**Background**

Car-body plants and their line builders buy robots in batches under framework contracts. They need a floor-mounted six-axis industrial robot arm that carries spot-welding guns and heavy panels through three shifts. We are a machine works with our own iron machining and gear cutting. We would build 1,500 arms a year; the control cabinet is supplied separately.

**Goals**

- Payload 300 kg, with the welding hoses and cables on the arm counted in. The usual gun weighs 240 kg, with its centre of gravity 300 mm ahead of the tool face and 200 mm off its axis.
- Reach 2.70 m, from the first axis to the wrist centre.
- Speeds with the gun on: 90°/s about the base, 80°/s for the arm, 100°/s for the wrist.
- With the welding hoses fitted: the base turns 150° each way, the wrist bends 100° each way and the tool turns 200° each way.
- A taught point repeats within 0.2 mm.
- After an emergency stop, a person at the robot can free any single joint by hand.

**Constraints**

- Floor plates already in the plants: eight M24 bolts on an 800 mm circle, at 37.5° and 52.5° in each quarter.
- Tool face to ISO 9409-1: eleven M12 threads and one dowel hole on a 160 mm circle.
- Welding services: three process cables of 20 mm, in a protective hose of 54 mm outside diameter.
- Supply 400 V, 2.8 kW on average. Sealing IP67, against coolant and weld spatter.
- Mass at most 1.8 t with hoses, for the plants' 2 t hoists.
- Works cost of the arm: €25,000.
- We can't grind gear teeth after hardening. Our fitters can measure and shim, but there is no time to adjust gears into mesh by hand.

The designer's answer:

**What the gun asks of each joint**

I start at the tool and work back. The hose needs room behind the tool face when the wrist bends and turns, so I put a 160 mm extension on the robot's own flange, which lies 220 mm from the wrist centre. The gun's centre is then 680 mm ahead and 200 mm aside, a lever of 709 mm. 240 × 9.81 × 0.709 gives 1.67 kN m on axes 4 and 5, and the wrist's own parts add about 0.08. I rate both joints at 1,825 N m. The extension alone costs 240 × 9.81 × (0.709 − 0.557) = 358 N m, but without it the hose has no room for its loop. Axis 6 sees 240 × 9.81 × 0.2 = 471 N m.

For the reach I take 350 mm from axis 1 to axis 2, 1,145 mm of lower arm, and an upper arm that runs 1,212.5 mm forward and 200 mm above axis 3. Stretched out, that is 2.72 m. The gun puts 240 × 9.81 × 1.94 = 4.6 kN m on axis 3. With the arm's own weight I estimate 7.0. Axis 2 sees about 16 kN m with everything stretched forward.

**Holding up the shoulder**

The elbow suits a 5.5 kW motor with 40 N m standing torque and a 265:1 cycloidal reducer rated at 8 kN m: 40 × 265 × 0.8 = 8.5 kN m. The shoulder would need twice that. A larger motor and reducer there would be one more type to buy, and would add weight. A balancer lets axis 2 use the elbow's units.

A gas cylinder would be lighter than springs, but somebody has to watch its charge. I use three nested steel springs in a cast can that swings on trunnions. They pull on a pin 240 mm from axis 2 with 22 kN upright and 40 kN fully forward. The lever is then 232 mm, so they return 40 × 0.232 = 9.3 kN m. At the worst angle I estimate 7.5 kN m left for the drive.

Axis 1 carries no weight in its torque, only inertia: 240 × 3.43² = 2,820 kg m² for the gun and some 2,300 for the arms. The peak of 12.25 kN m reaches 100°/s in about 0.7 s. It has the same motor, through a 4:1 spur stage and a hollow 50:1 reducer.

**An arm carried on one side**

The lower arm stands beside the upper arm. A fork round the elbow would remove the twist, but it needs a second bearing in line, and motor 3 stands out 234 mm on that side. One-sided, the reducers' own bearings carry everything. About 750 kg hangs 231 mm from the elbow's mounting face, which is 1.7 kN m across the joint; the gun turned to the side adds another 1.7. The arm is a hollow box with 10 mm walls, and 25 mm in the outer wall round the lower recess, where the twist passes the opening. Eighteen M16 screws on a 244 mm circle hold each hub: 18 × 130 kN × 0.15 × 0.122 m = 43 kN m of friction, against a 20 kN m peak.

Base, frame, arms, wrist and balancer housing are ductile iron, sand-cast. Aluminium would need about 2.4 times the second moment of area, and welded boxes would need long welds and stress relief 1,500 times a year. Cores make the walls and cable rooms at once. Machined faces get 3 mm of stock and are reached from a few sides. The covers of the gear cases and wrist are cast aluminium; flat lids are laser-cut.

**One gear train, used twice**

Axis 4 needs a free centre for cables, and motor 5 has no room in line with its axis. A compact reducer with its motor in line suits neither, and hollow ones would be two more bought units when we cut gears ourselves. So both get the same three spur stages: 80/14 × 92/14 × 70/14 = 188:1. A 12 N m motor gives 12 × 188 × 0.9 = 2.0 kN m. The last mesh carries 1,825 / 0.14 = 13 kN on 42 mm of face. A 25° pressure angle keeps its contact stress near 1,120 MPa before service factors; 20° would give 1,220. The gears are 16MnCr5, hobbed, case-hardened and ground on their seats.

Because we can't grind teeth, each of these meshes has 0.1 mm of backlash. The shaft seats are bored in the same setting as the output wheel's, so centres need no adjusting, and shims set the bearings. The tube of axis 4 runs in taper roller bearings whose seats lie 375 mm apart, and whose load centres about 450; the gun alone puts about 8 kN on the rear one.

Axis 6 has no cables through it, so a 2.2 kW motor with a compact 120:1 reducer fits inside the tilting housing and its cap: 8.5 × 120 × 0.85 = 867 N m.

**Cables through turning joints**

Thirteen cables rise through a 110 mm tube in axis 1. Below it they lie in a loose loop, so about 1.4 m share the 170° of twist, or 121° a metre. The measuring board sits in the frame, so the six resolver leads never cross axis 1. Eight motor leads pass the elbow in one bow; four of them go on through a 62 mm sleeve on axis 4, with the process cables. Outside, clamps with rubber liners hold the hose, and it slides through a ball joint at the wrist.

The brake board sits beside the measuring board. Each of its six buttons frees one brake from a 24 V rail that an emergency stop leaves live.

**Putting it together and keeping it running**

The first reducer goes into the frame, and this turret is lowered onto the base. Motors, lower arm and balancer follow. The balancer is closed in a guarded press, because its springs already push with 22 kN. Upper arm and wrist are built on benches, then hung and screwed on. Boards, covers and hoses come last.

A motor comes off with four screws, those of axes 5 and 6 after their covers, and takes its pinion along. Axes 1 to 3 drain through self-closing couplings, and reamed gauge holes reset each joint's zero. A steel pin stops axis 1; it bends in an overrun and is replaced through a well in the base.

**Against the brief**

The model doesn't yet have three things that this list calls for: the standby battery with its charger, the spatter sleeves, and the spring-loaded rings and wider cases of the gear trains. The force of the springs, the width of the rings and the room for them have to be worked out.

- *Payload:* not yet shown with the 240 kg gun: I estimate 7.5 of 8.0 kN m on axis 2, and 1.75 of 1.83 on axes 4 and 5. The weighed parts must confirm both before release, or the springs must be stiffer and the extension lighter. The hose package takes 30 of the 300 kg. A full 270 kg tool at 300 mm would leave 8.2 kN m on axis 2, above the reducer's 8.0, and put 1.88 + 0.08 = 1.96 on axes 4 and 5, above their 1.83, so its centre must come in by about 80 mm, which the plants have yet to agree to.
- *Reach:* met, 2.72 m for 2.70.
- *Speeds:* the ratios allow 100, 88 and 90°/s for axes 1 to 3, and 140, 110 and 180°/s for the wrist. Motor 3 then turns at 3,975 of its 4,000 rpm. At full speed and load axis 2 takes 7.5 × 1.54 / 0.8 = 14 kW from a 5.5 kW motor, which it can do only for a second or so. The maker's torque curve must first allow 35 N m at that speed; then it is to be tested under load.
- *Ranges:* met, 170°, 120° and 220° each way for 150°, 100° and 200°. The hose loop is 905 mm long and needs 865; its life is to be tested. Leaning back with the elbow folded, the arm would meet the hoses over the balancer, so the controller must couple those limits.
- *Repeatability:* missed where the load balances, elsewhere to be tested, and my main worry. The backlash is about 3 arc minutes, or 0.6 mm at the gun's centre. Weight holds the flanks to one side in most poses, but not where the load balances. Hardening distortion adds to it. Axis 1, which no weight holds, adds 0.2 / 144 / 50 × 3,430 = 0.1 mm. Before release, the last two wheels of both trains need a narrow, spring-loaded ring of teeth beside them to take up the play, and wider gear cases to hold it. The play can still open where the load just overcomes those springs, so that pose is to be tested, and the added weight has to stay within the 0.5 kN m that axis 2 has left.
- *Freeing a joint:* met only with a standby battery. From a dead cabinet alone the buttons would get no current, and a person pinned by the arm couldn't be freed. So each arm must come with a 24 V, 7 Ah battery and its charger, wired to the brake rail in the cabinet; the parts list still lacks them. At the 2 A that a button may carry, a new one lasts 7 / 2 = 3.5 hours. No arm may go into service without it. A freed joint can drop under its load, so the arm must be slung first.
- *Floor and tool face:* met, eight holes on 800 mm and twelve on 160 mm. Twice the static tipping moment, about 40 kN m, puts 25 kN on the worst bolt; even an M24 of grade 4.6 is proved to 79 kN.
- *Welding services:* missed over 0.5 m of bare cable, otherwise met. The 54 mm hose protects the three 20 mm cables over the balancer, along the lower arm, beside motor 3 and at the wrist. Without it over the balancer and beside motor 3, about 3 m would lie open to spatter. It has room there to bend on 100 mm or more, where the loop at the wrist takes 95, and it is tied to its cables at the open ends. They stay bare for 0.2 m above the cable tube and 0.2 m before the cable mouth, where the motor leads lie beside them, and for 0.1 m at the connection block, where they are plugged in. Those lengths need spatter sleeves, which aren't in the model yet.
- *Supply:* 400 V met; the 2.8 kW average is to be tested on a real cycle.
- *IP67:* to be tested for gear cases, motors, board bay and plugs. The connector box is only a cover and drains through its seams; the sockets in it are sealed at the back.
- *Mass:* met, 1.55 t of 1.8. If the castings come out heavy I estimate 1.66 t, still inside the limit; the first arm is to be weighed.
- *Cost:* not costed; quotes and our own hours have to be summed against the €25,000 before release. One motor type on three axes, one reducer type on two, one gear train used twice and iron castings serve it.
- *Three shifts:* life not shown. The fatigue of the balancer's springs, at up to 800 MPa, and the life of gears, bearings and reducers have to be worked out for a real cycle.

design.py (build123d, millimetres) builds the pieces and their assembly, and ends with product, the parts list, where each made piece names the folder of its shop programs. Its other words: bodies: what moves as one, the first standing still; joins: how the copies of a body hold; joints: a tree, each at 0 in the pose drawn; loops: pins that close a linkage; couples: gears, screws, belts and cables; springs: their two ends; cables: drawn only; order: each copy with the way it comes from, and how far; show: about six seconds of the product at work; stands: false if it is held, hung or bolted down; mounted: what a wall, door or bench holds; yearly: how many are made in a year; spec: the ratings, loads, sizes and flows of such a product; drives: what moves each axis; tools: tool points with their payload; unit: two parts of one bought reducer or screw. Part 1 of 6:

FILE: design.py
"""Six-axis industrial robot, 300 kg payload, 2.70 m reach, with its dress pack.

The arm points to -x, the motors stand on the -y side and the lower arm on the +y side.
"""
import math
from collections import namedtuple
from functools import cache

from build123d import *
from build123d.topology import SkipClean


# ---------------------------------------------------------------- links
SHOULDER_X, SHOULDER_Z = -350, 780  # axis 2
LOWER_ARM = 1145
ELBOW_RISE = 200  # axis 3 to axis 4
FOREARM = 1212.5  # axis 3 to the wrist centre
FLANGE_REACH = 220  # wrist centre to the robot's own flange
EXTENSION = 160  # the dress pack moves the tool face so much further out, which makes room for its hose
ELBOW_Z = SHOULDER_Z + LOWER_ARM
ARM_Z = ELBOW_Z + ELBOW_RISE
WRIST_X = SHOULDER_X - FOREARM
RANGES = {1: (-170, 170), 2: (-65, 85), 3: (-180, 70), 4: (-300, 300), 5: (-120, 120), 6: (-220, 220)}
# The controller couples the limits of axes 2 to 5, and restricts bending backward over the balancer and the dress pack.

# ---------------------------------------------------------------- shop sizes
STOCK = 3  # on the faces of castings that are machined
RAPPED = 0.1  # an aluminium cover comes out of its mould so much fuller
CUTTER_BODY = 30  # a cutter clears so much more above the stock
LEAD = 1  # lead-in chamfer of seats and spigots
SLIP = 0.04  # play of a pilot, off the shaft; those of motors and reducers are ground to h7, and their seats are finished to H7
LOOSE = 0.2  # play of a pilot that only guides
RUNNING = 0.08  # play of a pin or rod in its bush, off the shaft
SHRINK = 0.002  # interference of a gear's shrink fit, for each mm of its diameter
SEATED, SEATED_LARGE = 0.016, 0.05  # interference of a bearing on its ground journal: m5 on 25, n6 on 110 to 160
BEDDED = 0.03  # interference of a bearing's cup or a bush in its seat, N7
DRIVEN = 0.015  # interference of a hardened dowel, m6, in its reamed hole
SHIM = 1  # behind one ring of each pair of taper bearings; it is picked to set their preload
GASKET_T, GASKET = 1, 0.8  # a flat gasket as cut, and as squeezed
RELIEF = (27.5, 4)  # behind an M30 x 1.5 thread: diameter and width
GAUGE_D, GAUGE_DEPTH = 8, 10  # reamed holes on both sides of a joint take the pin or gauge that sets its zero
OIL_WAY, GREASE_WAY = 10, 4  # drilled passages
PITCH = {3: 0.5, 4: 0.7, 5: 0.8, 6: 1, 8: 1.25, 10: 1.5, 12: 1.75, 16: 2}  # ISO metric coarse
CLEAR = {3: 3.4, 4: 4.5, 5: 5.5, 6: 6.6, 8: 9, 10: 11, 12: 13.5, 16: 17.5}
HEAD = {3: 5.5, 4: 7, 5: 8.5, 6: 10, 8: 13, 10: 16, 12: 18, 16: 24}  # ISO 4762
SOCKET = {3: 2.5, 4: 3, 5: 4, 6: 5, 8: 6, 10: 8, 12: 10, 16: 14}
DRILL_POINT = 118

# ---------------------------------------------------------------- bought units
# Servo motors: z runs along the shaft, and the flange's face lies on z = 0.
Plug = namedtuple("Plug", "thread pitch d length")  # keyed circular plugs, whose nuts go on the motors' sockets
M40_PLUG, M23_PLUG, M17_PLUG = Plug(40, 1.5, 46, 95), Plug(23, 1, 27, 70), Plug(17, 1, 21, 55)
Motor = namedtuple("Motor", "side length flange lid pilot pcd m shaft seal socket plugs plug_z across")  # seal: its outside; plugs: for power with brake, and for the resolver; across: their places on the lid
MAIN_MOTOR = Motor(side=180, length=284, flange=28, lid=56, pilot=114.3, pcd=200, m=12, shaft=40, seal=55, socket=25, plugs=(M40_PLUG, M17_PLUG), plug_z=-256, across=(-26, 26))
WRIST_MOTOR = Motor(side=130, length=256, flange=16, lid=50, pilot=110, pcd=145, m=8, shaft=30, seal=47, socket=18, plugs=(M23_PLUG, M17_PLUG), plug_z=-228, across=(-27, 7))
HAND_MOTOR = Motor(side=100, length=184, flange=13, lid=36, pilot=95, pcd=115, m=6, shaft=20, seal=35, socket=12, plugs=(M23_PLUG, M17_PLUG), plug_z=None, across=(-22, 22))  # its sockets stand on its back, under the tilt cap
SHAFT_END, SOCKET_DEPTH = 6, 30  # the shaft stands out so far, and takes the pinion's shank so deep
PLUG_HIGH, PLUG_GRIP, PLUG_ASIDE = 12, 6, 15  # how far a socket stands out, how far its plug goes over it, and how far those on a motor's back stand from its axis
LID_PAD = (106, 46, 4)  # on two sides of a main motor's lid
MOTOR_PILOT = 9  # its length
MOTOR_SEAL_W, MOTOR_SEAL_Z = 7, -3  # a lip seal to DIN 3760 in the pilot keeps the gear oil from the bearings and the brake: its width and its air side
ORing = namedtuple("ORing", "bore cord z")  # each lies in a groove of its bore, at z along the motor or reducer
GROOVE = 1.35  # width, in cords

# Cycloidal reducers: z runs from the motor's seat (z = 0) to the output face.
Reducer = namedtuple("Reducer", "gears body flange nose end out body_d flange_d nose_d carrier_d plate bore sun_d crank_r pins case_ring out_ring dowels", defaults=((),))  # dowels: the places of the output ring that take a dowel
SWING_REDUCER = Reducer(gears=(78, 94), body=98, flange=150, nose=190, end=208, out=218, body_d=428, flange_d=480, nose_d=412, carrier_d=370, plate=(22, 46),
                        bore=124, sun_d=170, crank_r=133, pins=88, case_ring=(456, 24, 12), out_ring=(310, 18, 16))
ARM_REDUCER = Reducer(gears=(30, 48), body=52, flange=118, nose=148, end=172, out=181, body_d=334, flange_d=390, nose_d=334, carrier_d=280, plate=(26, 46),
                      bore=0, sun_d=34, crank_r=75, pins=78, case_ring=(364, 24, 12), out_ring=(244, 18, 16))
HAND_REDUCER = Reducer(gears=(17, 27), body=29, flange=54, nose=76, end=100, out=107, body_d=158, flange_d=190, nose_d=158, carrier_d=128, plate=(14, 30),
                       bore=0, sun_d=18, crank_r=36, pins=40, case_ring=(174, 12, 8), out_ring=(80, 12, 10), dowels=(0, 5))
SWING_RATIO, ARM_RATIO, HAND_RATIO = 50, 265, 120
O_RINGS = {MAIN_MOTOR: ORing(111, 2, 5), WRIST_MOTOR: ORing(107, 2, 5), HAND_MOTOR: ORing(92, 2, 5),  # on the pilots, squeezed 17 to 25%
           SWING_REDUCER: ORing(423, 3, 140), ARM_REDUCER: ORing(329, 3, 108), HAND_REDUCER: ORing(153, 3, 47)}
TUBE_O_RING = ORing(122, 4, 210)  # in the swing reducer's bore, round the cable tube
HATCH_O_RING, HATCH_GROOVE = ORing(85, 3, 0.8), (4, 2.3)  # in the hatch's face, squeezed 23%: the groove's width and depth
SUN_BEARING = (164, 196, 12)  # in the swing reducer's carrier
CARRIER_DRAINS = (220, 3, 12)  # through the swing reducer's output plate, into the base's pocket: circle, count, diameter
MOTOR_WAY, MOTOR_WALL = 92, 26  # the cored hole behind the pilots of motors 2 and 3, and the wall that it goes through
MOTOR_PAD = 6  # height of the pads that motors 2 and 3 stand on
PILOT_DEPTH = 4  # of the recess that centres a reducer's carrier

Bearing = namedtuple("Bearing", "bore od wide cup")  # taper roller bearings, ISO 355
GEAR_BEARING = Bearing(25, 47, 15, 11.5)  # 32005
TILT_BEARING = Bearing(110, 150, 25, 20)  # 32922
REAR_BEARING = Bearing(140, 190, 32, 25)  # 32928
FRONT_BEARING = Bearing(160, 220, 38, 30)  # 32932
EYE_BEARING = Bearing(40, 80, 23, 23)  # spherical roller bearing 22208
Ring = namedtuple("Ring", "bore od wide")  # lip seals to DIN 3760, and plain bushes
SWING_SEAL, TUBE_SEAL, SLEEVE_SEAL, TILT_SEAL, ROD_SEAL = Ring(120, 140, 12), Ring(190, 220, 15), Ring(70, 90, 10), Ring(105, 130, 7), Ring(70, 85, 8)
COLLAR_SEAL = Ring(140, 160, 10)  # shuts the grease into the tilt bearing on the cables' side
EYE_SEALS = Ring(50, 80, 8), Ring(50, 68, 8)
ROD_BUSH, TRUNNION_BUSH = Ring(70, 80, 50), Ring(50, 60, 30)
BUSH_COLLAR = (68, 5)
CAGE_ROOM = (41, 3)  # behind the cup of a 32005, for its cage and inner ring: diameter and depth
TILT_CAGE_ROOM, REAR_CAGE_ROOM, FRONT_CAGE_ROOM = (140, 5), (179, 6), (206, 7)  # likewise behind the cups of a 32922, a 32928 and a 32932
GEAR_SHIM, TILT_SHIM, REAR_SHIM = Ring(CAGE_ROOM[0], GEAR_BEARING.od - LOOSE, SHIM), Ring(110, 140, SHIM), Ring(140, 170, SHIM)
DOWEL_THREAD, DOWEL_VENT = (6, 12), 0.15  # ISO 8735: the thread that a dowel is drawn by and its depth, and the flat that lets the air out
OIL_PLUG = (16, 1.5, 12, 21, 3)  # DIN 908: thread, pitch, length, collar diameter and height
COUPLING_L = 40  # a self-closing coupling with the same thread takes the drain hose
NIPPLE = (6, 5.5, 7, 3, 6.5)  # DIN 71412 A: thread and its length, hexagon and its height, head
DAMPER_D, DAMPER_H, DAMPER_STUD = 40, 20, 12
DAMPER_GAP = DAMPER_H + 2  # from a damper's seat to its lug, at the end of the range
TAG_T, WASHER = 1, Ring(6.4, 11, 0.7)  # an earth tag, and the toothed washer under it, DIN 6797 A

# ---------------------------------------------------------------- base
BASE_UNDER, BASE_TOP, BASE_PLATE = 18, 212, 35
BASE_SKIN = [(0, BASE_UNDER), (367, BASE_UNDER), (363, 130, 14), (320, 136, 12), (274, 188, 20), (206, 198, 8), (200, BASE_TOP + PILOT_DEPTH + STOCK), (0, BASE_TOP + PILOT_DEPTH + STOCK)]
BASE_ROOM = [(0, 0), (352, 0), (352, 36), (354, 42), (351, 119, 10), (314, 125, 20), (267, 174, 12), (200, BASE_TOP - BASE_PLATE - STOCK), (0, BASE_TOP - BASE_PLATE - STOCK)]
BASE_POCKET = (88, 132, 16)  # in the plate, inside the reducer's screws, where the oil of axis 1 gathers: radii and depth
BASE_DRAIN, DRAIN_POCKET = (-205, 203), (46, 44, 188)  # x and z of the way out of it; length, width and floor of the room for its coupling
FOOT_X, FOOT_Y, FOOT_IN, FOOT_TOP, FOOT_BACK = 377, 360, 172, 52, 346
FOOT_RIB, FOOT_RIB_Z, BASE_RIB = 22, (100, 142), 18
FLOOR_PCD, FLOOR_ANGLES, FLOOR_HOLE, FLOOR_SPOT = 800, (37.5, 52.5), 30, 50  # for M24 floor bolts
FLOOR_SLEEVE = (45, 15)  # two opposite holes have a seat for the foundation's guide sleeves
LEVEL_HOLES = [(345, 325), (290, 338)]  # M12, for levelling screws
LUG_R, LUG_W, LUG_Z, LUG_PCD, LUG_ANGLES = (255, 321), 42, (126, 193), 590, [37.5 + 15 * k for k in range(20)]
DUCT_X, DUCT_Y, DUCT_TOP, DUCT_WALL, DUCT_ROOM = 440, 186, 200, 20, (135, 40, 172)
STOP_R, STOP_LUG = 295, (56, 246)  # the stop pin's circle; width and top of the lug that it meets
# To renew the pin, axis 1 is turned until it stands over a well in the duct's roof. Its bent end is sawn off, its screw is undone through the board bay, and it drops into the well; the new one rises from there.
WELL_D, WELL_ANGLE, WELL_PLUG = 60, 25, (68, 2, 12)  # the plug's rim, the rim's thickness, and its depth
GAUGE_POST, GAUGE_1_Z = (264, 284, 30, 298), 290  # on that lug: from x, to x, width and top; the height of the holes that set axis 1
BOX_X, BOX_Y, BOX_KNEE = 627, 283, 530  # connector box
BOX_SHEET, BOX_SIDE_T, CONNECTOR_T = 3, 4, 6  # its sides and its plate are as thick as their threads
BOX_FLANGE_Y, BOX_LIP = 145, 30
BOX_ROWS = (45, 173)
BLIND_PLATES, BLIND_SIZE, BLIND_Z = (-160, 28), (174, 160), 110
POWER_SOCKET, POWER_FLANGE, POWER_HOLES, POWER_WINDOW, POWER_HOOD = (163, 106), (90, 124), (65, 110), (71, 86), 60  # a bulkhead housing of size 32, with a sealed hood behind it
SIGNAL_SOCKET, SIGNAL_D = (230, 74), 28
EARTH_STUD, BOND_STUD, BASE_STUDS = (230, 150), (230, 182), (152, (0, 20))  # outside and inside the connector plate; radius and angles on the base's machined underside
PLATE_HOLE = (5, (-66, 114))  # between the blind plates
CABLE_TUBE = (SWING_SEAL.bore, 110, 420, 164, 8)  # outside, bore, top, flange diameter and thickness
TUBE_CONE, TUBE_MOUTH = (3, 9), (118, 104, 6, 12)  # the cone that opens the seal's lip; a rounded plastic ring in each end of the tube: outside, bore, height and depth
HARNESS_GRIP = (110, 80, 100)  # a rubber insert holds the cables in the duct's end wall: its hole's diameter, y and z
OVERSIZE = 1.5  # of such an insert, a side
VALVE_BLOCK, VALVE_Y, VALVE_Z, VALVE_APART = (170, 100, 60), -328, 166, 83

# ---------------------------------------------------------------- frame
MOTOR_1_Z = BASE_TOP + SWING_REDUCER.out
RING_Z, RING_R, DECK_Z, DECK = MOTOR_1_Z - SWING_REDUCER.flange, 259, 400, 15
RING_SKIN = [(0, RING_Z - STOCK), (RING_R, RING_Z - STOCK), (RING_R, 364, 12), (234, DECK_Z, 16), (0, DECK_Z)]
MOTOR_1_ANGLE, SEAL_Z = -36, 404
CHEEK_BOTTOM, CHEEK_WALL, CHEEK_RIM, CHEEK_R = 365, 12, 20, 200
CHEEK_SIDE = [(SHOULDER_X, SHOULDER_Z, CHEEK_R), (-470, 675, 60), (-330, CHEEK_BOTTOM + 32, 32), (8, CHEEK_BOTTOM + 32, 32)]
CHEEK_IN, CHEEK_OUT = 66, -222
CHEEK_FRONT = [(CHEEK_IN, 300), (CHEEK_IN, 1000), (-90, 1000), (-90, 770, 300), (CHEEK_OUT, 430, 120), (CHEEK_OUT, 300)]
MOTOR_2_Y = -48
SCOOP_D = 190  # room for the harness above axis 1
HAUNCH = [(CHEEK_BOTTOM + 4, -190, 95, 290, 210), (410, -195, 92, 310, 204), (500, -235, 40, 340, 60)]  # z, middle x and y, length, width
BAY_Y = -228  # the bay for the boards
BAY_ROOM = [(-325, 404, 24), (-129, 404, 24), (-129, 626, 24), (-296, 626, 24), (-325, 530, 40)]
BAY_SIDE = [(-330, 369, 12), (-108, 369, 12), (-108, 647, 12), (-312, 647, 12), (-347, 530, 40), (-347, 420, 30)]
BAY_WINDOW, BAY_WINDOW_AT, BAY_GROMMET_T = (60, 110, 28), (-108, 8, 470), 22  # the cables' way in
BAY_SCREWS = [(-322, 380), (-220, 379), (-119, 380), (-118, 508), (-119, 636), (-215, 637), (-304, 636), (-337, 480)]
FRAME_BOSSES = [(-48, 404), (22, 404), (-62, 540)]  # for extra loads, M12
TAIL_X, TAIL_Y, TAIL_Z, TAIL_ROUND = (215, 345), (12, 338), 316, 20  # the tail is a cored box: the balancer's 40 kN give 120 MPa at its root
TAIL_BLEND, TAIL_FAR, TAIL_COVE = 40, 68, 24  # it blends into the ring: the radius at its sides, the angle at which its far side does so, and the radius under it
TAIL_ROOM = [(284, 66, 18), (284, 288, 18), (240, 288, 18), (158, 232, 18), (0, 0, -RING_R)]
TAIL_FLOOR, TAIL_DECK, TAIL_WINDOW = 26, 32, (44, 70, 20, 264, 256)  # the core leaves through the floor, far from the root
TAIL_BEVEL = [(292, TAIL_Z - 1), (346, TAIL_Z - 1), (346, 358)]
STOP_BLOCK, STOP_FLARE = (216, 322, -3, 31, 20), (70, 4)  # on the lower arm: radii, end angles, the y of its top; from which y its ends spread, and by what angle
BLOCK_HOLES = (266, (1, 27))  # M10, for stops that shorten the range: radius and angles
STOP_2_R, STOP_2_Y = 252, 44
STOP_2_LUG = [(180, 0), (288, 0, 8), (282, 42, 12), (226, 125, 20), (110, 140)]
LUG_PAD, LUG_PAD_Y = [(-103, 839), (-103, 809)], 18  # M8, on the rear lug
GAUGE_LUG, GAUGE_Y, GAUGE_HOLE, GAUGE_2_D = (100, 80, 6, -386, 983), (-10, 14), (-404, 1001), 16  # the pin that sets axis 2 goes through it into the stop block
PIN_D, PIN_SOCKET, PIN_BOTTOM, PIN_BOSS, PIN_SCREW_Z = 50, 90, 205, (96, 92, 20), 440  # the stop pin stands in a deep socket; an overrun bends it, which takes 7 kJ, and it is then renewed
RING_NOTCH = (38, -13, -236, 374)  # between two bosses: width, x, y and floor
RING_PLUG, RING_FLUTE = (-30, -255, 305), (24, 211, 298, 345)  # a cored flute leads from this plug to the gears: diameter, radius, bottom and top
FILL_PLUG, LEVEL_PLUG, PLUG_BOSS = (140, -228, 410), (40, 256, 372), 34  # axis 1 is filled until its spur gears are half under oil
DRAIN_2 = (146, -150)  # below motor 2: radius, and the y of its boss
HARNESS_POST, RIM_CLIP = (-5, 170, 470), (24.4, 337, -130)  # where clips hold the harness: x, y and top; the slope of the cheek's rear, the way down it, and y
COVER_T, BATTERY_LID_T, GUARD_T, GUARD = 10, 8, 10, (36, 172, 17)  # the cover and the lid are thick, so that their tapped holes stay blind
LID_T = 3
BUTTON_X, BUTTON_Z, BUTTON_PITCH, BUTTON_D, BUTTON_OUT = -160, 490, 22, 10, 6
GUARD_RAILS = (28, 2 * BUTTON_PITCH)  # four screws from inside press the middle of the guard on the buttons' mat: so far apart, across and along
BATTERY_AT, BATTERY, BATTERY_LID = (-272, 436), (53, 34, 18), (92, 58)
STANDOFF, STANDOFF_STUD, BOARD_T = 14, 6, 2
BRAKE_BOARD, BRAKE_BOARD_AT = (56, 160), (-168, BUTTON_Z)
MEASURING_BOARD, MEASURING_BOARD_AT = (96, 130), (-250, 530)
BOARD_EDGE = 5  # from a board's edges to its holes

# ---------------------------------------------------------------- gears
Gear = namedtuple("Gear", "module teeth shift z0 z1 pressure backlash", defaults=(20, 0.05))  # z is measured from the motor's seat
SWING_PINION, SWING_WHEEL = Gear(3, 24, 0, 46, 76, backlash=0.1), Gear(3, 96, 0, 48, 74, backlash=0.1)  # the reducer divides their play by 50
MOTOR_PINION, FIRST_WHEEL = Gear(2, 14, 0.3, 22, 44), Gear(2, 80, -0.3, 23, 43)  # axes 4 and 5 share these three stages
FIRST_PINION, SECOND_WHEEL = Gear(2.5, 14, 0.3, 43, 89), Gear(2.5, 92, -0.3, 68, 88)
SECOND_PINION, OUTPUT_WHEEL = Gear(4, 14, 0.3, 21, 67, 25), Gear(4, 70, -0.3, 23, 65, 25)  # flanks 1200 MPa at the rated torque; flanks 1900 and roots 540 at the peak
JOURNALS = (21, 89)  # the shoulders of both shafts
# The seats of both shafts are bored with that of the output wheel, so nothing is adjusted. Each mesh has 0.1 of backlash, of which runout, centre distance and 15 K of warmth take 0.06; that is 3 arc minutes at the joint.
CUP_SEAT = 14  # depth of the seats of their bearings; a cover is warmed to go over its cups
FIRST_SEAT, SECOND_SEAT = 28, 40
KEY = (8, 7, 18, 4)  # DIN 6885 A: width, height, length, depth in the shaft
GEAR_FLOOR, GEAR_WALL, GEAR_BOSS = 18, 20, 72  # the floor as cast, and the faced bosses round the shafts: height and diameter
SEAT_BACKING = (76, 6, 3)  # bosses behind the seats: diameter, and height on the arm housing and on the fork
CASE_SPLIT, FORK_SPLIT = 67, 79  # the covers lie metal to metal on these faces, with flange sealant
STAGE_1, STAGE_2, STAGE_3, SWING_STAGE = (a.module * (a.teeth + b.teeth) / 2 for a, b in (
    (MOTOR_PINION, FIRST_WHEEL), (FIRST_PINION, SECOND_WHEEL), (SECOND_PINION, OUTPUT_WHEEL), (SWING_PINION, SWING_WHEEL)))
SUN_RING = (150, 6, 8)  # the screws between the swing wheel and its sun gear

# ---------------------------------------------------------------- lower arm; its origin lies on axis 2
MOTOR_3_Y = 50
HUB_2_Y, HUB_3_Y, HUB_PLATE = MOTOR_2_Y + ARM_REDUCER.out, MOTOR_3_Y + ARM_REDUCER.out, 35
ARM_SIDE = [(0, 0, 185), (384, 335, -300), (0, LOWER_ARM, 190), (-22, 235, 250)]
ARM_INNER = [(132, -230), (132, 215, 300), (232, 905, 300), (232, 1380)]
ARM_OUTER = [(300, 1380), (400, 880, 900), (390, 300, 700), (282, -230)]
ARM_ROOM_OUTER = [*ARM_OUTER[:-1], (340, 130, 300), (267, -230)]  # the rim of the lower recess carries the arm's twist, so the outer wall is 15 thicker there, inward
ARM_WALL, ARM_ROUND, ARM_ROOM_ROUND, ARM_RECESS = 10, (32, 20), (22, 10), 304
HUB_HOLE, HUB_RELIEF = 100, (190, 7)  # the hubs' plates are thinner inside their screws
ARM_WINDOWS, ARM_WINDOW = [(-54, 522), (-39, 760)], (76, 106)
Clip = namedtuple("Clip", "d leg rise")  # rubber-lined clips for the harness
LARGE_CLIP, MIDDLE_CLIP, SMALL_CLIP = Clip(40, 30, 23.5), Clip(30, 25, 18.5), Clip(22, 21, 14.5)
CLIP_T, CLIP_W, CLIP_BOSS = 3, 15, (24, 8)
CLIP_Y, CLIP_SCREWS = 366, [(x + 22, z) for x, z in ARM_WINDOWS]  # one stands behind each window
ARM_BOSSES = [(x, z) for x in (-105, 45) for z in (450, 600)]
ARM_CLAMPS, ARM_CLAMP_Y = [(-150, 560), (-115, 830)], 402
ELBOW_PAD = (208, 275, 30, 178)  # radii, half angle, the y of its top
STOP_3_R, STOP_3_Y = 242, 200
FRONT_CAP, FRONT_CAP_D, FRONT_BOSS = (-222, 300, 853), 62, (-241, 300, 631)
ARM_OVAL, ARM_OVAL_AT = (78, 34, 16), (-47, 383)
ARM_PAD, ARM_PADS = (22, 50, 8), [(-160, 385, 250), (-10, 385, 250), (-100, 396, 910), (50, 396, 910)]  # on the outer face, beside the hubs

# ---------------------------------------------------------------- balancer; z runs backward along it from the trunnions
TRUNNION_X, BALANCER_Y, TRUNNION_Z = 345, 190, 677
CRANK = 240  # axis 2 to the eye pin
BALANCER_LINE = math.atan2(SHOULDER_Z - TRUNNION_Z, TRUNNION_X - SHOULDER_X)
BALANCER_SPAN = math.hypot(SHOULDER_Z - TRUNNION_Z, TRUNNION_X - SHOULDER_X)
EYE_X, EYE_Z = CRANK * math.cos(BALANCER_LINE), -CRANK * math.sin(BALANCER_LINE)
EYE_AT = CRANK - BALANCER_SPAN
CAN_R, CAN_BORE, CAN_RIM_R, CAN_NOSE, CAN_FLOOR, CAN_END = 182, 344, 207, -364, -322, 212
CAN_SKIN = [(0, CAN_NOSE - STOCK), (104, CAN_NOSE - STOCK, 6), (112, -350, 4), (146, -346, 8), (150, -338, 4), (CAN_R, -334, 22), (CAN_R, 168, 8), (CAN_RIM_R, 186, 4), (CAN_RIM_R, CAN_END + STOCK), (0, CAN_END + STOCK)]
TRUNNION_Y, CRADLE_GAP, CRADLE_ARM = 202, 8, 30
TRUNNION_D, TRUNNION_PLAY = 60, 0.3  # the pins in the cradle, and the play between their shoulders and the bushes
CRADLE_SIDE = [(TRUNNION_X, TRUNNION_Z, 64), (264, 560, 30), (250, DECK_Z + 16, 19), (335, DECK_Z + 16, 19)]
CRADLE_FOOT, CRADLE_EYE = 56, (308, 548, 36)
CRADLE_BEVEL, CRADLE_SCOOP = [(-20, 64), (30, 38), (30, 64)], 60  # on the foot's rear edge, where the balancer swings down
CRADLE_SCREWS = [(x, BALANCER_Y + y) for x in (256, 324) for y in (-122, -84, 84, 122)]
TRUNNION_CAP = (117, 8, 92)  # diameter, thickness, screw circle
REAR_PLATE_T, REAR_HOLE, REAR_CAP, REAR_CAP_T, REAR_CAP_RECESS = 20, 130, 200, 8, (84, 2)
LIFTING_EYE, LIFTING_HOLE = (-60, 24, 30), (14, -19)  # from z, to z and height; the hole's diameter and z
GUIDE_D, GUIDE_FLANGE, GUIDE_LENGTH = 104, (160, 14, 134), 196
ROD_D, ROD_THREAD, ROD_STUD, ROD_END = ROD_BUSH.bore, (30, 1.5), 34, 188
PISTON_D, PISTON_T = 334, 22
Spring = namedtuple("Spring", "wire outer coils free")
SPRINGS = {"Outer": Spring(27, 336, 6.25, 840), "Second": Spring(23, 274, 7.5, 810), "Third": Spring(19, 218, 9.5, 810)}
# Together they give 70 N/mm: 22 kN with the lower arm upright, and 40 kN, or 9.3 kN m about axis 2, with it fully forward. Their bar then sees 710 MPa, 800 on the inside of a coil, and they stand 43 or more off solid.
# They are hot wound from alloy bar, left and right handed in turn, hardened to 48 HRC, or 1560 MPa, ground on their ends, peened and preset
SPRING_END = ROD_END - 4
EYE_R, EYE_W, EYE_NECK = 52, 46, (82, 56)
EAR_GAP, EAR_T, EAR_R = 52, 31, 48
EYE_PIN_HEAD, EYE_PIN_D, EAR_BOSS = (90, 6, 74), 56, 1.5  # the pin's screws clamp the bearing between its shoulder and a spacer, which stands on a faced boss of the far ear
EYE_NIPPLE = (62, -45)  # radius and angle

# ---------------------------------------------------------------- arm housing; its origin lies on axis 4, above axis 3
BARREL_R, BARREL_WALL, BARREL_NOSE = 129, 12, -305
MOTOR_4_X = 135
BARREL_SKIN = [(0, 150), (BARREL_R, 150), (BARREL_R, -272, 6), (122, -282, 3), (122, BARREL_NOSE - STOCK), (0, BARREL_NOSE - STOCK)]
REAR_SEAT_X, FRONT_SEAT_X, CUP_SHOULDER = 125, -250, 10  # the backs of the tube's two bearings, and the height of their shoulders as cast
ELBOW_SKIN = [(0, MOTOR_3_Y + MOTOR_PAD), (166, MOTOR_3_Y + MOTOR_PAD, 10), (199, 104, 20), (199, MOTOR_3_Y + ARM_REDUCER.flange + STOCK), (0, MOTOR_3_Y + ARM_REDUCER.flange + STOCK)]
MOTOR_3_ROOF = -105
TRAIN_4_ANGLES = (199, 127, 255)  # from the tube to the second shaft, the first shaft and the motor
CASE_SIDE, CASE_WALL, CASE_BEVEL = [(-22, 0, 187), (-238, 52, 103), (-281, -60, 60), (-159, -54, 141)], 18, 22
CASE_BACK, CASE_KNEE, CASE_SLOPE, CASE_SHELL = 278, 232, 40, 9
MOUTH_D, MOUTH_H, MOUTH_PCD, SLEEVE_BORE, SLEEVE_END = 192, 20, 150, 62, 150
SLEEVE_TIGHT, SLEEVE_COLLAR = 0.09, (78, 3)  # the sleeve stays tight in the warm aluminium, and the mouth traps its collar
SLEEVE_CONE = (2, 5.5)  # opens the seal's lip: height and length
HATCH_AT, HATCH, HATCH_Y, HATCH_T, HATCH_HOLE = (-190, 0), (112, 120), -136, 8, 72
SIDE_BOSSES, SIDE_BOSS_Y = [(-180, 74), (-100, 70)], -122
ELBOW_MARK, ELBOW_MARK_Y, GAUGE_3_R = (40, 48, 3), (112, 160), 220  # the pin that sets axis 3 goes through it into the lower arm
NOSE_PAD, NOSE_PAD_Y = [(-266, -14), (-266, 14)], -132  # takes the gauge that sets axis 4
CASE_LUG, CASE_LUG_Y = (28, 34, 3, 168, -198), (-60, -36)
TOP_CLIP_X, COVER_LUG, COVER_LUG_W = -140, (256, 88, -190), 44  # under the case cover, for a clip: its screw's x and y, and its underside; it reaches forward to the cover's rim
COVER_DIMPLES = [(40, -112), (-226, 65)]  # in the cover's back, like those in the tube's flange
TOP_PAD_Z, TOP_CLAMP_X, TOP_BOSSES = 138, -215, [(x, y) for x in (-85, 105) for y in (-34, 34)]
TOP_RIB = (-140, 120, 16)  # from x, to x and width; its nose slopes down to the barrel
TOP_BOSS, TOP_SIDE_HOLE = (46, 30), (-15, 127)  # the M8 hole in a boss's side: x from its M12 hole, and z
STOP_3_LUG = (224, 260, 214)  # radii, the y of its top
SHELF_SCREWS = [(sx * 150 * math.sin(math.radians(a)), -ELBOW_RISE - 150 * math.cos(math.radians(a))) for sx in (-1, 1) for a in (16, 40)]
SHELF_T, SHELF_Z, SHELF_END, SHELF_BLOCK, SHELF_BLOCK_AT = 6, -392, -290, (110, 90, 84), (0, -220)

# ---------------------------------------------------------------- tube; z runs forward from above axis 3
TUBE_REAR, TUBE_FLANGE, TUBE_END, TUBE_FLANGE_D = -REAR_SEAT_X - REAR_BEARING.wide - SHIM - PILOT_DEPTH, 638, 664, 236
TUBE_SHOULDER, TUBE_R, TUBE_NECK_R, TUBE_REAR_BORE = FRONT_BEARING.wide - FRONT_SEAT_X, 96, 87, 84
TUBE_WINDOW, TUBE_WINDOW_Z, TUBE_WINDOW_Y = (124, 72, 35), 408, 98
TEARDROP, WINDOW_SCREW = [(-34, 47), (36, 46), (82, 8)], 71  # the boss round it: x and radius of its circles
FLANGE_DIMPLES = (6, 3, 36)  # diameter, depth, and angle from the side
TUBE_PAD_Z, TUBE_PAD_Y = 565, 92
WRIST_PILOT = 150

# ---------------------------------------------------------------- wrist; its origin is the wrist centre
FORK_END, FORK_GAP, FORK_SLOT = FOREARM - TUBE_END, 101, 262
FORK_Y = (FORK_GAP + FORK_SPLIT, 167)  # the faces of the gears' cheek and of the cables' cheek
MOTOR_5_X = STAGE_1 + STAGE_2 + STAGE_3
TRAIN_5_ANGLES = (0, 0, 0)
FORK_SIDE, FORK_RIM = [(0, 163), (155, 163), (MOTOR_5_X, 102)], 17  # circles along the fork: x, radius
FORK_BODY = [(FORK_END - 34, 236, 236, 117), (478, 256, 248, 100), (420, 304, 272, 62), (330, 314, 290, 42), (FORK_SLOT, 314, 302, 36)]  # x, width, height, corner radius
FORK_WALL, NECK_BORE = 10, 130
DOME = [(-STOCK, (163, 163, 102), 0), (8, (163, 163, 102), 0), (21, (149, 146, 89), 4), (30, (120, 111, 70), 14), (34, (95, 80, 54), 26)]  # height, radii, the rear circle's shift
DOME_ROOM = [(-STOCK - 1, (146, 146, 85), 0), (12, (141, 139, 79), 2), (25, (100, 86, 52), 22)]
DOME_PADS, DOME_TOP = [(0, 176), (STAGE_3, 100), (STAGE_3 + STAGE_2, 76)], 37
DOME_STRIP, DOME_STRIP_TOP = [(0, 94), (112, 58), (MOTOR_5_X - 32, 56)], 35  # circles: x, radius
DOME_PANEL = (116, 226, 36)  # a step in that strip: from x, to x and top
DOME_EYES, DOME_PORTS, DOME_PORT_Z = [(102, 42), (102, -42)], [(62, 118), (255, -56)], 33
TILT_Y, TILT_R, TILT_BORE, TILT_BACK, TILT_CAP = 99, 95, 136, 58, 228  # the cap has room for the plugs of motor 6, and for their leads to turn
MOTOR_6_X, MOTOR_6_WALL = -84, 15
TILT_SEAT_Y, TILT_HUB_BORE, TILT_PILOT, TILT_COLLAR, COLLAR_BOSS_Y = 113, 56, 100, (COLLAR_SEAL.bore, 8), 150
ROLL_WEB, ROLL_PCD = 14, 116
ROLL_JACKS, TILT_JACKS, HUB_JACKS = (8, ROLL_PCD, 2, 30), (10, 120, 3, 60), (8, 124, 3, 0)  # threads for jacking the wheels and hubs off, which paste keeps soft in the furnace: size, circle, count and first angle
TILT_PLUG_Z, GAUGE_5_Y, GAUGE_6_Z = 19.5, -125, 42  # the plugs of axis 6; the holes under the cheek and the tilt housing that set axes 5 and 6
CHEEK_CLIP = (150, 92)
TOOL_D, TOOL_PCD, TOOL_BORE = 200, 160, 100  # ISO 9409-1-160-11-M12
TOOL_DISC, TOOL_DEPTH = 21, 19  # the bore leaves 9 above the screws' heads for the tool's spigot

# ---------------------------------------------------------------- dress pack
HOSE_D, CLAMP_BORE, CLAMP_W, CLAMP_T, CLAMP_RISE, CLAMP_APART, CLAMP_LUG = 54, 60, 96, 20, 52, 78, 14
BALL_END = 48  # half the length of the hose's ball joint
EXTENSION_FOOT, EXTENSION_SPIGOT, EXTENSION_BORE, EXTENSION_NOSE = 20, 7, 84, (60, 30)  # the nose is thicker for the front flange's screws: its bore and length
HOLDER_ANGLE, HOLDER_FLAT, HOLDER_T = 75, 60, 6  # the hose's holder lies on a flat of the extension; its x runs outward from the extension's foot
HOLDER_FOOT, HOLDER_TONGUE = (36, 44), (87, 30, 52)  # from x, and width; x, width and end
HOLDER_GUARD, HOLDER_ROOF = (126, 78, -40, 60), 54  # it is bent up before the hose and back over it: x, height, from y and to y; length
BAND = (40, 14, 1)  # y, width and thickness of the band that holds the hose on the tongue
ARCH_T, ARCH_Z, ARCH_X, ARCH_W, ARCH_END = 8, 938, 560, 110, 60


# ================================================================ places, outlines and features
WAYS = {"+X": (1, 0, 0), "-X": (-1, 0, 0), "+Y": (0, 1, 0), "-Y": (0, -1, 0), "+Z": (0, 0, 1), "-Z": (0, 0, -1)}
ACROSS = {"X": Plane.YZ, "Y": Plane.XZ, "Z": Plane.XY}
CUT, COMMON = Mode.SUBTRACT, Mode.INTERSECT
HOME, FLIP = Location(), Rot(180, 0, 0)


def at(x=0, y=0, z=0, up="+Z", turn=0):
    """A place whose z points the way named."""
    return Plane((x, y, z), (0, 1, 0) if up[1] == "X" else (1, 0, 0), WAYS[up]).location * Rot(0, 0, turn)


def xyz(v):
    return [round(c, 3) + 0.0 for c in (v.position if isinstance(v, Location) else v)]


def polar(r, angle, centre=(0, 0)):
    return centre[0] + r * math.cos(math.radians(angle)), centre[1] + r * math.sin(math.radians(angle))


def ring(pcd, count, start=None):
    """Points on a bolt circle; they straddle the x axis unless a start angle is given."""
    return [polar(pcd / 2, (180 / count if start is None else start) + 360 * k / count) for k in range(count)]


def corners(w, h, x=0, y=0):
    return [(x + i * w / 2, y + j * h / 2) for i, j in ((-1, -1), (1, -1), (1, 1), (-1, 1))]


def cornered(points):
    """The edges of a polygon. A third number rounds that corner, or chamfers it if it is negative."""
    points = [p for p, following in zip(points, [*points[1:], points[0]]) if p[:2] != following[:2]]
    edges, ends = [], []
    for before, point, after in zip([points[-1], *points], points, [*points[1:], points[0]]):
        p, size = Vector(*point[:2]), point[2] if len(point) > 2 else 0
        a, b = (Vector(*before[:2]) - p).normalized(), (Vector(*after[:2]) - p).normalized()
        half = math.acos(max(-1, min(1, a.dot(b)))) / 2
        back = size / math.tan(half) if size > 0 else -size
        ends.append((p + a * back, p + (a + b).normalized() * (size / math.sin(half) - size) if size > 0 else None, p + b * back))
    for (start, middle, end), following in zip(ends, [*ends[1:], ends[0]]):
        if middle is not None:
            edges.append(Edge.make_three_point_arc(start, middle, end))
        elif (end - start).length > 1e-6:
            edges.append(Edge.make_line(start, end))
        if (following[0] - end).length > 1e-6:
            edges.append(Edge.make_line(end, following[0]))
    return edges


def outline(points):
    return Face(Wire(cornered(points)))


def oblong(w, h, r=0, x=0, y=0):
    return outline([(*p, r) for p in corners(w, h, x, y)])


def disc(d, x=0, y=0):
    return Face(Wire.make_circle(d / 2, Plane((x, y, 0))))


def belt(circles, inset=0):
    """The outline of a belt laid anticlockwise round circles (x, y, r); a negative r is a hollow."""
    circles, runs, edges = [(Vector(x, y), r - inset) for x, y, r in circles], [], []
    for (a, ra), (b, rb) in zip(circles, [*circles[1:], circles[0]]):
        runs.append(math.atan2((b - a).Y, (b - a).X) - math.acos((ra - rb) / (b - a).length))
    on = lambda k, angle: circles[k][0] + Vector(math.cos(angle), math.sin(angle)) * circles[k][1]
    for k, (come, go) in enumerate(zip([runs[-1], *runs], runs)):
        sweep = (go - come) % math.tau if circles[k][1] > 0 else -((come - go) % math.tau)
        count = 2 if sweep > math.pi else 1
        edges += [Edge.make_three_point_arc(*(on(k, come + sweep * (n + t) / count) for t in (0, 0.5, 1))) for n in range(count)]
        edges.append(Edge.make_line(on(k, go), on((k + 1) % len(circles), go)))
    return Face(Wire(edges))


def sector(r0, r1, a0, a1, centre=(0, 0)):
    arcs = [Edge.make_three_point_arc(*(polar(r, a, centre) for a in angles)) for r, angles in ((r1, (a0, (a0 + a1) / 2, a1)), (r0, (a1, (a0 + a1) / 2, a0)))]
    return Face(Wire([arcs[0], Edge.make_line(arcs[0] @ 1, arcs[1] @ 0), arcs[1], Edge.make_line(arcs[1] @ 1, arcs[0] @ 0)]))


def spaced(face, count, start=0.5):
    """Points at even steps along an outline."""
    return [tuple(round(v, 1) for v in tuple(face.outer_wire() @ ((k + start) / count))[:2]) for k in range(count)]


def laid(face, axis, level):
    """An outline laid across an axis. Its coordinates are (y, z) across X, (x, z) across Y and (x, y) across Z."""
    return face.moved(Pos(Vector(WAYS["+" + axis]) * level) * ACROSS[axis].location)


def slab(face, axis, a, b, mode=Mode.ADD, places=(HOME,)):
    """Extrudes an outline along an axis, from a to b."""
    extrude([laid(face, axis, a).moved(place) for place in places], b - a, dir=places[0].z_axis.direction if axis == "Z" else WAYS["+" + axis], mode=mode, clean=False)


def lofted(sections, axis, mode=Mode.ADD, ruled=False):
    loft([laid(face, axis, level) for level, face in sections], ruled=ruled, mode=mode, clean=False)


def spun(profile, place=HOME, mode=Mode.ADD):
    """Revolves a profile of (radius, height) about the z axis of a place."""
    revolve(outline(profile).moved(place * Plane.XZ.location), place.z_axis, mode=mode, clean=False)


def tube_of(od, bore, a, b):
    return [(bore / 2, a), (od / 2, a), (od / 2, b), (bore / 2, b)]


def bored(points, d, a, b, mode=CUT):
    """Cylinders along z, from a to b."""
    with Locations(*[(x, y, (a + b) / 2) for x, y in points]):
        Cylinder(d / 2, abs(b - a), mode=mode)


# Machined features. Each lies on a place whose z points out of the metal; "above" is the stock over that place.
Seat = namedtuple("Seat", "place d depth inner lead above", defaults=(0, None, 0, STOCK + 1))  # a round face, recess or bore; inner: the hole that is there already
Flat = namedtuple("Flat", "place w h cutter above open_middle", defaults=(20, STOCK + 1, False))  # a flat, with the cutter's radius in its corners
Groove = namedtuple("Groove", "place od wide depth")  # for an O-ring in a face
Rim = namedtuple("Rim", "place outline wide")  # a joint face along the edge of an outline
Holes = namedtuple("Holes", "place points d depth pitch reamed sunk above twist", defaults=(0, False, 0, 0, False))  # pitch: tapped; sunk: a counterbore's diameter; twist: by a twist drill, whatever its size
Screws = namedtuple("Screws", "place points m length grip")  # its place lies on the joint face, with z toward the heads
Dowels = namedtuple("Dowels", "place points d length sunk")  # likewise; sunk: how deep they stand below that face


def tap_drill(holes):
    """Diameter and depth of the drilled hole."""
    if holes.pitch:
        return round(holes.d - holes.pitch + 0.001, 1), holes.depth + math.ceil(2 * holes.pitch)
    return (holes.d - 0.2, holes.depth + 0.5) if holes.reamed else (holes.d, holes.depth)


def point_length(d, twist=False):
    return d / 2 / math.tan(math.radians(DRILL_POINT / 2)) if twist or d <= 25 else 0  # the mill's larger drills are flat


def machined(features):
    """Cuts seats, flats, grooves, rims and holes out of the part that is being built."""
    for f in features:
        if isinstance(f, Flat):
            slab(oblong(f.w, f.h, f.cutter / 2), "Z", 0, f.above + CUTTER_BODY, CUT, [f.place])
        elif isinstance(f, Groove):
            spun(tube_of(f.od, f.od - 2 * f.wide, -f.depth, 1), f.place, CUT)
        elif isinstance(f, Rim):
            slab(Face(f.outline.outer_wire().offset_2d(6)), "Z", 0, STOCK + 1, CUT, [f.place])
        elif isinstance(f, Seat):
            r = f.d / 2
            mouth = [(r, -f.lead), (r + f.lead, 0), (0, 0)] if f.lead else [(r, f.above + CUTTER_BODY), (0, f.above + CUTTER_BODY)]
            spun([(0, -f.depth), (r, -f.depth), *mouth], f.place, CUT)
        else:
            core, deep = tap_drill(f)
            tip = [(0, -deep - point_length(core, f.twist)), (core / 2, -deep), *([(core / 2, -f.depth), (f.d / 2, -f.depth)] if core < f.d else [])]
            top = [(f.d / 2, 0), (f.sunk / 2, 0), (f.sunk / 2, f.above)] if f.sunk else [(f.d / 2, f.above)]
            tool = Solid.revolve(outline([*tip, *top, (0, f.above)]).moved(Plane.XZ.location), 360, Axis.Z)
            with Locations(*[f.place * Pos(x, y) for x, y in f.points]):
                add(tool, mode=CUT, clean=False)


def tapped(screws, piece=HOME, above=0):
    """The tapped holes for a set of screws, in the piece that stands at that place."""
    pitch = PITCH[screws.m]
    return Holes(piece.inverse() * screws.place, screws.points, screws.m, math.ceil(screws.length - screws.grip + 1.5 * pitch), pitch, above=above)


def cleared(screws, piece=HOME, sunk=0, above=0):
    """The clearance holes for a set of screws."""
    return Holes(piece.inverse() * screws.place * Pos(0, 0, screws.grip), screws.points, CLEAR[screws.m], screws.grip + 1, sunk=sunk, above=above)


def stud_holes(places, piece, m, depth, pitch=None, above=0):
    return [Holes(piece.inverse() * place, [(0, 0)], m, depth, pitch or PITCH[m], above=above) for place in places]


def plug_ports(places, piece, depth=15, above=STOCK + 1):
    """Spot faces and threads for oil plugs and couplings."""
    return [Holes(piece.inverse() * place, [(0, 0)], OIL_PLUG[0], depth, OIL_PLUG[1], sunk=OIL_PLUG[3] + 3, above=above) for place in places]


def passages(places, piece, depth, d=OIL_WAY):
    return [Holes(piece.inverse() * place, [(0, 0)], d, depth) for place in places]


def nipple_holes(place, piece, depth):
    return stud_holes([place], piece, NIPPLE[0], 8) + passages([place], piece, depth, GREASE_WAY)


def gauge_holes(*places, depth=GAUGE_DEPTH):
    return [Holes(place, [(0, 0)], GAUGE_D, depth, reamed=True) for place in places]


def jack_holes(place, jacks, t):
    """Threads through a web, for the screws that press it off."""
    m, *circle = jacks
    return Holes(place, ring(*circle), m, math.ceil(t + 2 * PITCH[m]), PITCH[m])


def dowelled(dowels, piece=HOME):
    """The holes for a set of dowels, in the piece that they are driven into."""
    return Holes(piece.inverse() * dowels.place, dowels.points, dowels.d, dowels.sunk + 1, reamed=True)


def dowelled_over(dowels, piece=HOME, depth=None, start=0):
    """The holes in a piece that is laid over them; its face lies so far from the joint."""
    return Holes(piece.inverse() * dowels.place * Pos(0, 0, start) * FLIP, [(x, -y) for x, y in dowels.points], dowels.d, depth or dowels.length - dowels.sunk + 1, reamed=True)


def on_sheet(screws, piece):
    """Where a set of screws passes through a flat piece."""
    return [tuple((piece.inverse() * screws.place * Pos(x, y)).position)[:2] for x, y in screws.points]


def pierced(face, *patterns):
    """A blank with round holes: each pattern is (diameter, points)."""
    return face.cut(*[disc(d, x, y) for d, points in patterns for x, y in points]).face()


K_FACTOR = 0.43
BEND_RADIUS = 1.5  # in thicknesses


def allowance(angle, t):
    return math.radians(abs(angle)) * (BEND_RADIUS + K_FACTOR) * t


def setback(angle, t):
    """From the end of a bend to the corner of the sheet's underside."""
    return (BEND_RADIUS + (angle > 0)) * t * math.tan(math.radians(abs(angle)) / 2)


def folded(blank, t, bends):
    """Extrudes a blank and folds it along lines x = const. Each bend is (x of its middle, angle); what lies before the first stays flat."""
    box, place, pieces = blank.bounding_box(), HOME, []
    strip = lambda a, b: blank & oblong(b - a, box.size.Y + 2, 0, (a + b) / 2, box.center().Y)
    start = box.min.X - 1
    for middle, angle in [*bends, (box.max.X + 1, 0)]:
        a, b = middle - allowance(angle, t) / 2, middle + allowance(angle, t) / 2
        pieces.append(Solid.extrude(strip(start, a).face(), (0, 0, t)).moved(place))
        if angle:
            zone = strip(a, b).bounding_box()
            hinge = Axis((a, 0, (BEND_RADIUS + 1) * t if angle > 0 else -BEND_RADIUS * t), (0, -1 if angle > 0 else 1, 0))
            pieces.append(Solid.revolve(laid(oblong(zone.size.Y, t, 0, zone.center().Y, t / 2), "X", a), abs(angle), hinge).moved(place))
            place = place * Pos(hinge.position) * Rot(0, -angle, 0) * Pos(-hinge.position) * Pos(a - b, 0, 0)
        start = b
    add(pieces)


def tip_radius(gear):
    return gear.module * (gear.teeth / 2 + 1 + gear.shift)


def root_radius(gear):
    return gear.module * (gear.teeth / 2 - 1.25 + gear.shift)


def toothed(gear):
    """Adds a ring of involute teeth to the piece that is being built; a tooth lies on +x."""
    m, z, pressure = gear.module, gear.teeth, math.radians(gear.pressure)
    base, root, tip = m * z / 2 * math.cos(pressure), root_radius(gear), tip_radius(gear)
    involute = lambda a: math.tan(a) - a
    thick = (m * (math.pi / 2 + 2 * gear.shift * math.tan(pressure)) - gear.backlash) / (m * z) + involute(pressure)
    half = lambda r: math.degrees(thick - involute(math.acos(min(1, base / r))))
    low, edges = max(base, root), []
    radii = [low + (tip - low) * (k / 4) ** 1.5 for k in range(5)]
    for middle in (360 * k / z for k in range(z)):
        up, down = ([polar(r, middle + side * half(r)) for r in radii[::-side]] for side in (-1, 1))
        feet = [polar(root, a) for a in (middle - half(low), middle + half(low), middle + 360 / z - half(low))]
        edges += [Edge.make_line(feet[0], up[0])] if low > root else []
        edges += [Edge.make_spline(up), Edge.make_three_point_arc(up[-1], polar(tip, middle), down[0]), Edge.make_spline(down)]
        edges += [Edge.make_line(down[-1], feet[1])] if low > root else []
        edges += [Edge.make_three_point_arc(feet[1], polar(root, middle + 180 / z), feet[2])]
    slab(Face(Wire(edges), [disc(2 * root - 1).outer_wire()]), "Z", gear.z0, gear.z1)

def in_mesh(wheel, wheel_turn, line, pinion):
    """The turn at which a pinion meshes with a wheel; line is the direction from the wheel to it."""
    return line + 180 + 180 / pinion.teeth + (line - wheel_turn) * wheel.teeth / pinion.teeth


Train = namedtuple("Train", "wheel second first motor")


def gear_train(place, angles):
    """The places of the output wheel, the two shafts and the motor's pinion."""
    stages = zip(angles, (STAGE_3, STAGE_2, STAGE_1), (OUTPUT_WHEEL, SECOND_WHEEL, FIRST_WHEEL), (SECOND_PINION, FIRST_PINION, MOTOR_PINION))
    centre, turn, places = (0, 0), 0, [place]
    for line, distance, wheel, pinion in stages:
        centre, turn = polar(distance, line, centre), in_mesh(wheel, turn, line, pinion)
        places.append(place * Pos(*centre) * Rot(0, 0, turn))
    return Train(*places)


def shrunk(bore):
    """The shaft for a shrink fit."""
    return round(bore * (1 + SHRINK), 2)


def over_gasket(face):
    return face * Pos(0, 0, GASKET)


def gasket_on(face):
    """The place of a gasket, which is drawn as cut."""
    return face * Pos(0, 0, (GASKET - GASKET_T) / 2)


def squared(place, like):
    """A place at the same point, turned like another."""
    return Location(place.position, like.orientation)


# ================================================================ where the pieces stand
ARM_AT = Pos(SHOULDER_X, 0, SHOULDER_Z)
HOUSING_AT = Pos(SHOULDER_X, 0, ARM_Z)
TUBE_AT = HOUSING_AT * at(up="-X")
WRIST_AT = Pos(WRIST_X, 0, ARM_Z)
BALANCER_AT = Pos(TRUNNION_X, BALANCER_Y, TRUNNION_Z) * Rot(0, 90 + math.degrees(BALANCER_LINE), 0)
CRADLE_AT = Pos(TRUNNION_X, BALANCER_Y, TRUNNION_Z)

JOINT_1 = at(0, 0, MOTOR_1_Z, "-Z")
MOTOR_1_AT = JOINT_1 * Rot(0, 0, -MOTOR_1_ANGLE) * Pos(SWING_STAGE, 0) * Rot(0, 0, 90)
PINION_1_AT = squared(MOTOR_1_AT, JOINT_1) * Rot(0, 0, in_mesh(SWING_WHEEL, 0, -MOTOR_1_ANGLE, SWING_PINION))
JOINT_2 = at(SHOULDER_X, MOTOR_2_Y, SHOULDER_Z, "+Y")
JOINT_3 = at(SHOULDER_X, MOTOR_3_Y, ELBOW_Z, "+Y", 180)
JOINT_4 = HOUSING_AT * at(MOTOR_4_X, 0, 0, "+X")
JOINT_5 = WRIST_AT * at(0, FORK_GAP, 0, "+Y")
JOINT_6 = WRIST_AT * at(MOTOR_6_X, 0, 0, "-X", 180)
TRAIN_4, TRAIN_5 = gear_train(JOINT_4, TRAIN_4_ANGLES), gear_train(JOINT_5, TRAIN_5_ANGLES)
MOTOR_4_AT = squared(TRAIN_4.motor, JOINT_4) * Rot(0, 0, -90)
MOTOR_5_AT = squared(TRAIN_5.motor, JOINT_5) * Rot(0, 0, 180)
MAIN_MOTORS, WRIST_MOTORS = [MOTOR_1_AT, JOINT_2, JOINT_3], [MOTOR_4_AT, MOTOR_5_AT]
MOTORS = dict(zip(RANGES, [*[(place, MAIN_MOTOR) for place in MAIN_MOTORS], *[(place, WRIST_MOTOR) for place in WRIST_MOTORS], (JOINT_6, HAND_MOTOR)]))
GEAR_SHAFTS = [TRAIN_4.first, TRAIN_4.second, TRAIN_5.first, TRAIN_5.second]
GEAR_BEARINGS = [shaft * end for shaft in GEAR_SHAFTS for end in (Pos(0, 0, JOURNALS[0] - GEAR_BEARING.wide), Pos(0, 0, JOURNALS[1] + GEAR_BEARING.wide) * FLIP)]
SEAT_MOUTH = JOURNALS[1] + GEAR_BEARING.wide + SHIM - CUP_SEAT  # of the seats in the covers

BOX_BOTTOM = BASE_UNDER - BOX_SHEET
BOX_PLATE_AT = at(BOX_X - CONNECTOR_T, 0, 0, "+X")
BOX_MIDDLE = (BASE_UNDER + DUCT_TOP) / 2
BOX_SIDES = [Pos(0, 0, BOX_MIDDLE) * turn * at(DUCT_X, BOX_FLANGE_Y, 0, "+X") for turn in (HOME, FLIP)]
BLIND_PLATES_AT = [at(BOX_X, y, BLIND_Z, "+X") for y in BLIND_PLATES]
POWER_SOCKET_AT, SIGNAL_SOCKET_AT = at(BOX_X, *POWER_SOCKET, "+X"), at(BOX_X, *SIGNAL_SOCKET, "+X")
VALVE_BLOCK_AT = at(0, VALVE_Y, VALVE_Z, "-Y")
CABLE_TUBE_AT = Pos(0, 0, BASE_TOP - BASE_PLATE)
TUBE_MOUTHS = [CABLE_TUBE_AT * at(0, 0, -CABLE_TUBE[4], "-Z"), Pos(0, 0, CABLE_TUBE[2])]
STOP_PIN_AT, WELL_AT = Pos(-STOP_R, 0, CHEEK_BOTTOM), Pos(*polar(STOP_R, WELL_ANGLE), DUCT_TOP)
EARTH_STUDS = [at(BOX_X, *EARTH_STUD, "+X"), at(BOX_X - CONNECTOR_T, *BOND_STUD, "-X", -90), *[CABLE_TUBE_AT * Rot(0, 0, a) * at(BASE_STUDS[0], 0, 0, "-Z", -90) for a in BASE_STUDS[1]]]
EARTH_TAGS = [stud * Pos(0, 0, WASHER.wide) for stud in EARTH_STUDS]

BAY_FACE = at(0, BAY_Y, 0, "-Y")
BAY_AT = over_gasket(BAY_FACE)
BATTERY_FACE, GUARD_FACE = BAY_AT * Pos(*BATTERY_AT, COVER_T), BAY_AT * Pos(BUTTON_X, BUTTON_Z, COVER_T)
BATTERY_LID_AT, GUARD_AT = over_gasket(BATTERY_FACE), over_gasket(GUARD_FACE)
BAY_GROMMET_AT, HARNESS_GRIP_AT = at(*BAY_WINDOW_AT, "+X"), at(DUCT_X, *HARNESS_GRIP[1:], "-X")
BRAKE_BOARD_PLACE = BAY_AT * Pos(*BRAKE_BOARD_AT, -STANDOFF - BOARD_T)
MEASURING_BOARD_PLACE = BAY_AT * Pos(*MEASURING_BOARD_AT, -STANDOFF) * Rot(0, 180, 0)
BUTTONS = [(BUTTON_X - BRAKE_BOARD_AT[0], (2.5 - k) * BUTTON_PITCH) for k in range(6)]
board_holes = lambda size: corners(size[0] - 2 * BOARD_EDGE, size[1] - 2 * BOARD_EDGE)
STANDOFFS = [(x + dx, z + dz) for (x, z), size in ((BRAKE_BOARD_AT, BRAKE_BOARD), (MEASURING_BOARD_AT, MEASURING_BOARD)) for dx, dz in board_holes(size)]

CRADLE_Y = TRUNNION_Y + CRADLE_GAP + CRADLE_ARM
TRUNNION_PINS = [CRADLE_AT * at(0, side * CRADLE_Y, 0, up) for side, up in ((-1, "-Y"), (1, "+Y"))]
TRUNNION_BUSHES = [BALANCER_AT * at(0, side * TRUNNION_Y, 0, up) for side, up in ((-1, "-Y"), (1, "+Y"))]
GUIDE_AT = BALANCER_AT * Pos(0, 0, CAN_NOSE)
EYE_PLACE = BALANCER_AT * Pos(0, 0, EYE_AT) * at(up="+Y", turn=-90)
EYE_PIN_AT = ARM_AT * at(EYE_X, BALANCER_Y + EAR_GAP / 2 + EAR_T, EYE_Z, "+Y")

NIPPLES = [*[CRADLE_AT * Pos(0, side * (CRADLE_Y - CRADLE_ARM / 2), CRADLE_SIDE[0][2] + 2) for side in (-1, 1)], EYE_PLACE * Rot(0, 0, EYE_NIPPLE[1]) * at(EYE_NIPPLE[0], 0, 0, "+X")]

CASE_FACE = JOINT_4 * Pos(0, 0, CASE_SPLIT)
MOUTH_AT = HOUSING_AT * at(CASE_BACK, 0, 0, "+X")
HATCH_FACE = HOUSING_AT * at(HATCH_AT[0], HATCH_Y, HATCH_AT[1], "-Y")
TUBE_WINDOWS = [HOUSING_AT * at(-TUBE_WINDOW_Z, side * TUBE_WINDOW_Y, 0, up) for side, up in ((1, "+Y"), (-1, "-Y"))]
FORK_SIDES = [WRIST_AT * at(up=up) for up in ("+Y", "-Y")]
FORK_FACES = [side * Pos(0, 0, y) for side, y in zip(FORK_SIDES, FORK_Y)]
GEAR_COVER_AT, CABLE_COVER_AT = FORK_FACES[0], over_gasket(FORK_FACES[1])
TILT_CAP_AT = WRIST_AT * at(TILT_BACK, 0, 0, "+X")
TOOL_AT = JOINT_6 * Pos(0, 0, HAND_REDUCER.out) * Rot(0, 0, HOLDER_ANGLE)
TOOL_T = FLANGE_REACH + MOTOR_6_X - HAND_REDUCER.out
EXTENSION_AT, FRONT_FLANGE_AT = TOOL_AT * Pos(0, 0, TOOL_T), TOOL_AT * Pos(0, 0, EXTENSION)
HOLDER_AT = EXTENSION_AT * at(HOLDER_FLAT, 0, 0, "+X", 90)
SHELF_AT = HOUSING_AT * at(0, MOTOR_3_Y, 0, "-Y", -90)
SHELF_BLOCK_PLACE = HOUSING_AT * Pos(*SHELF_BLOCK_AT, SHELF_Z)
ARCH_AT = at(0, BALANCER_Y + CRADLE_Y + ARCH_T, 0, "-Y", 90)
ARCH_CLAMP, ARCH_TOP_CLAMP = (170, 520), (ARCH_X, 110)
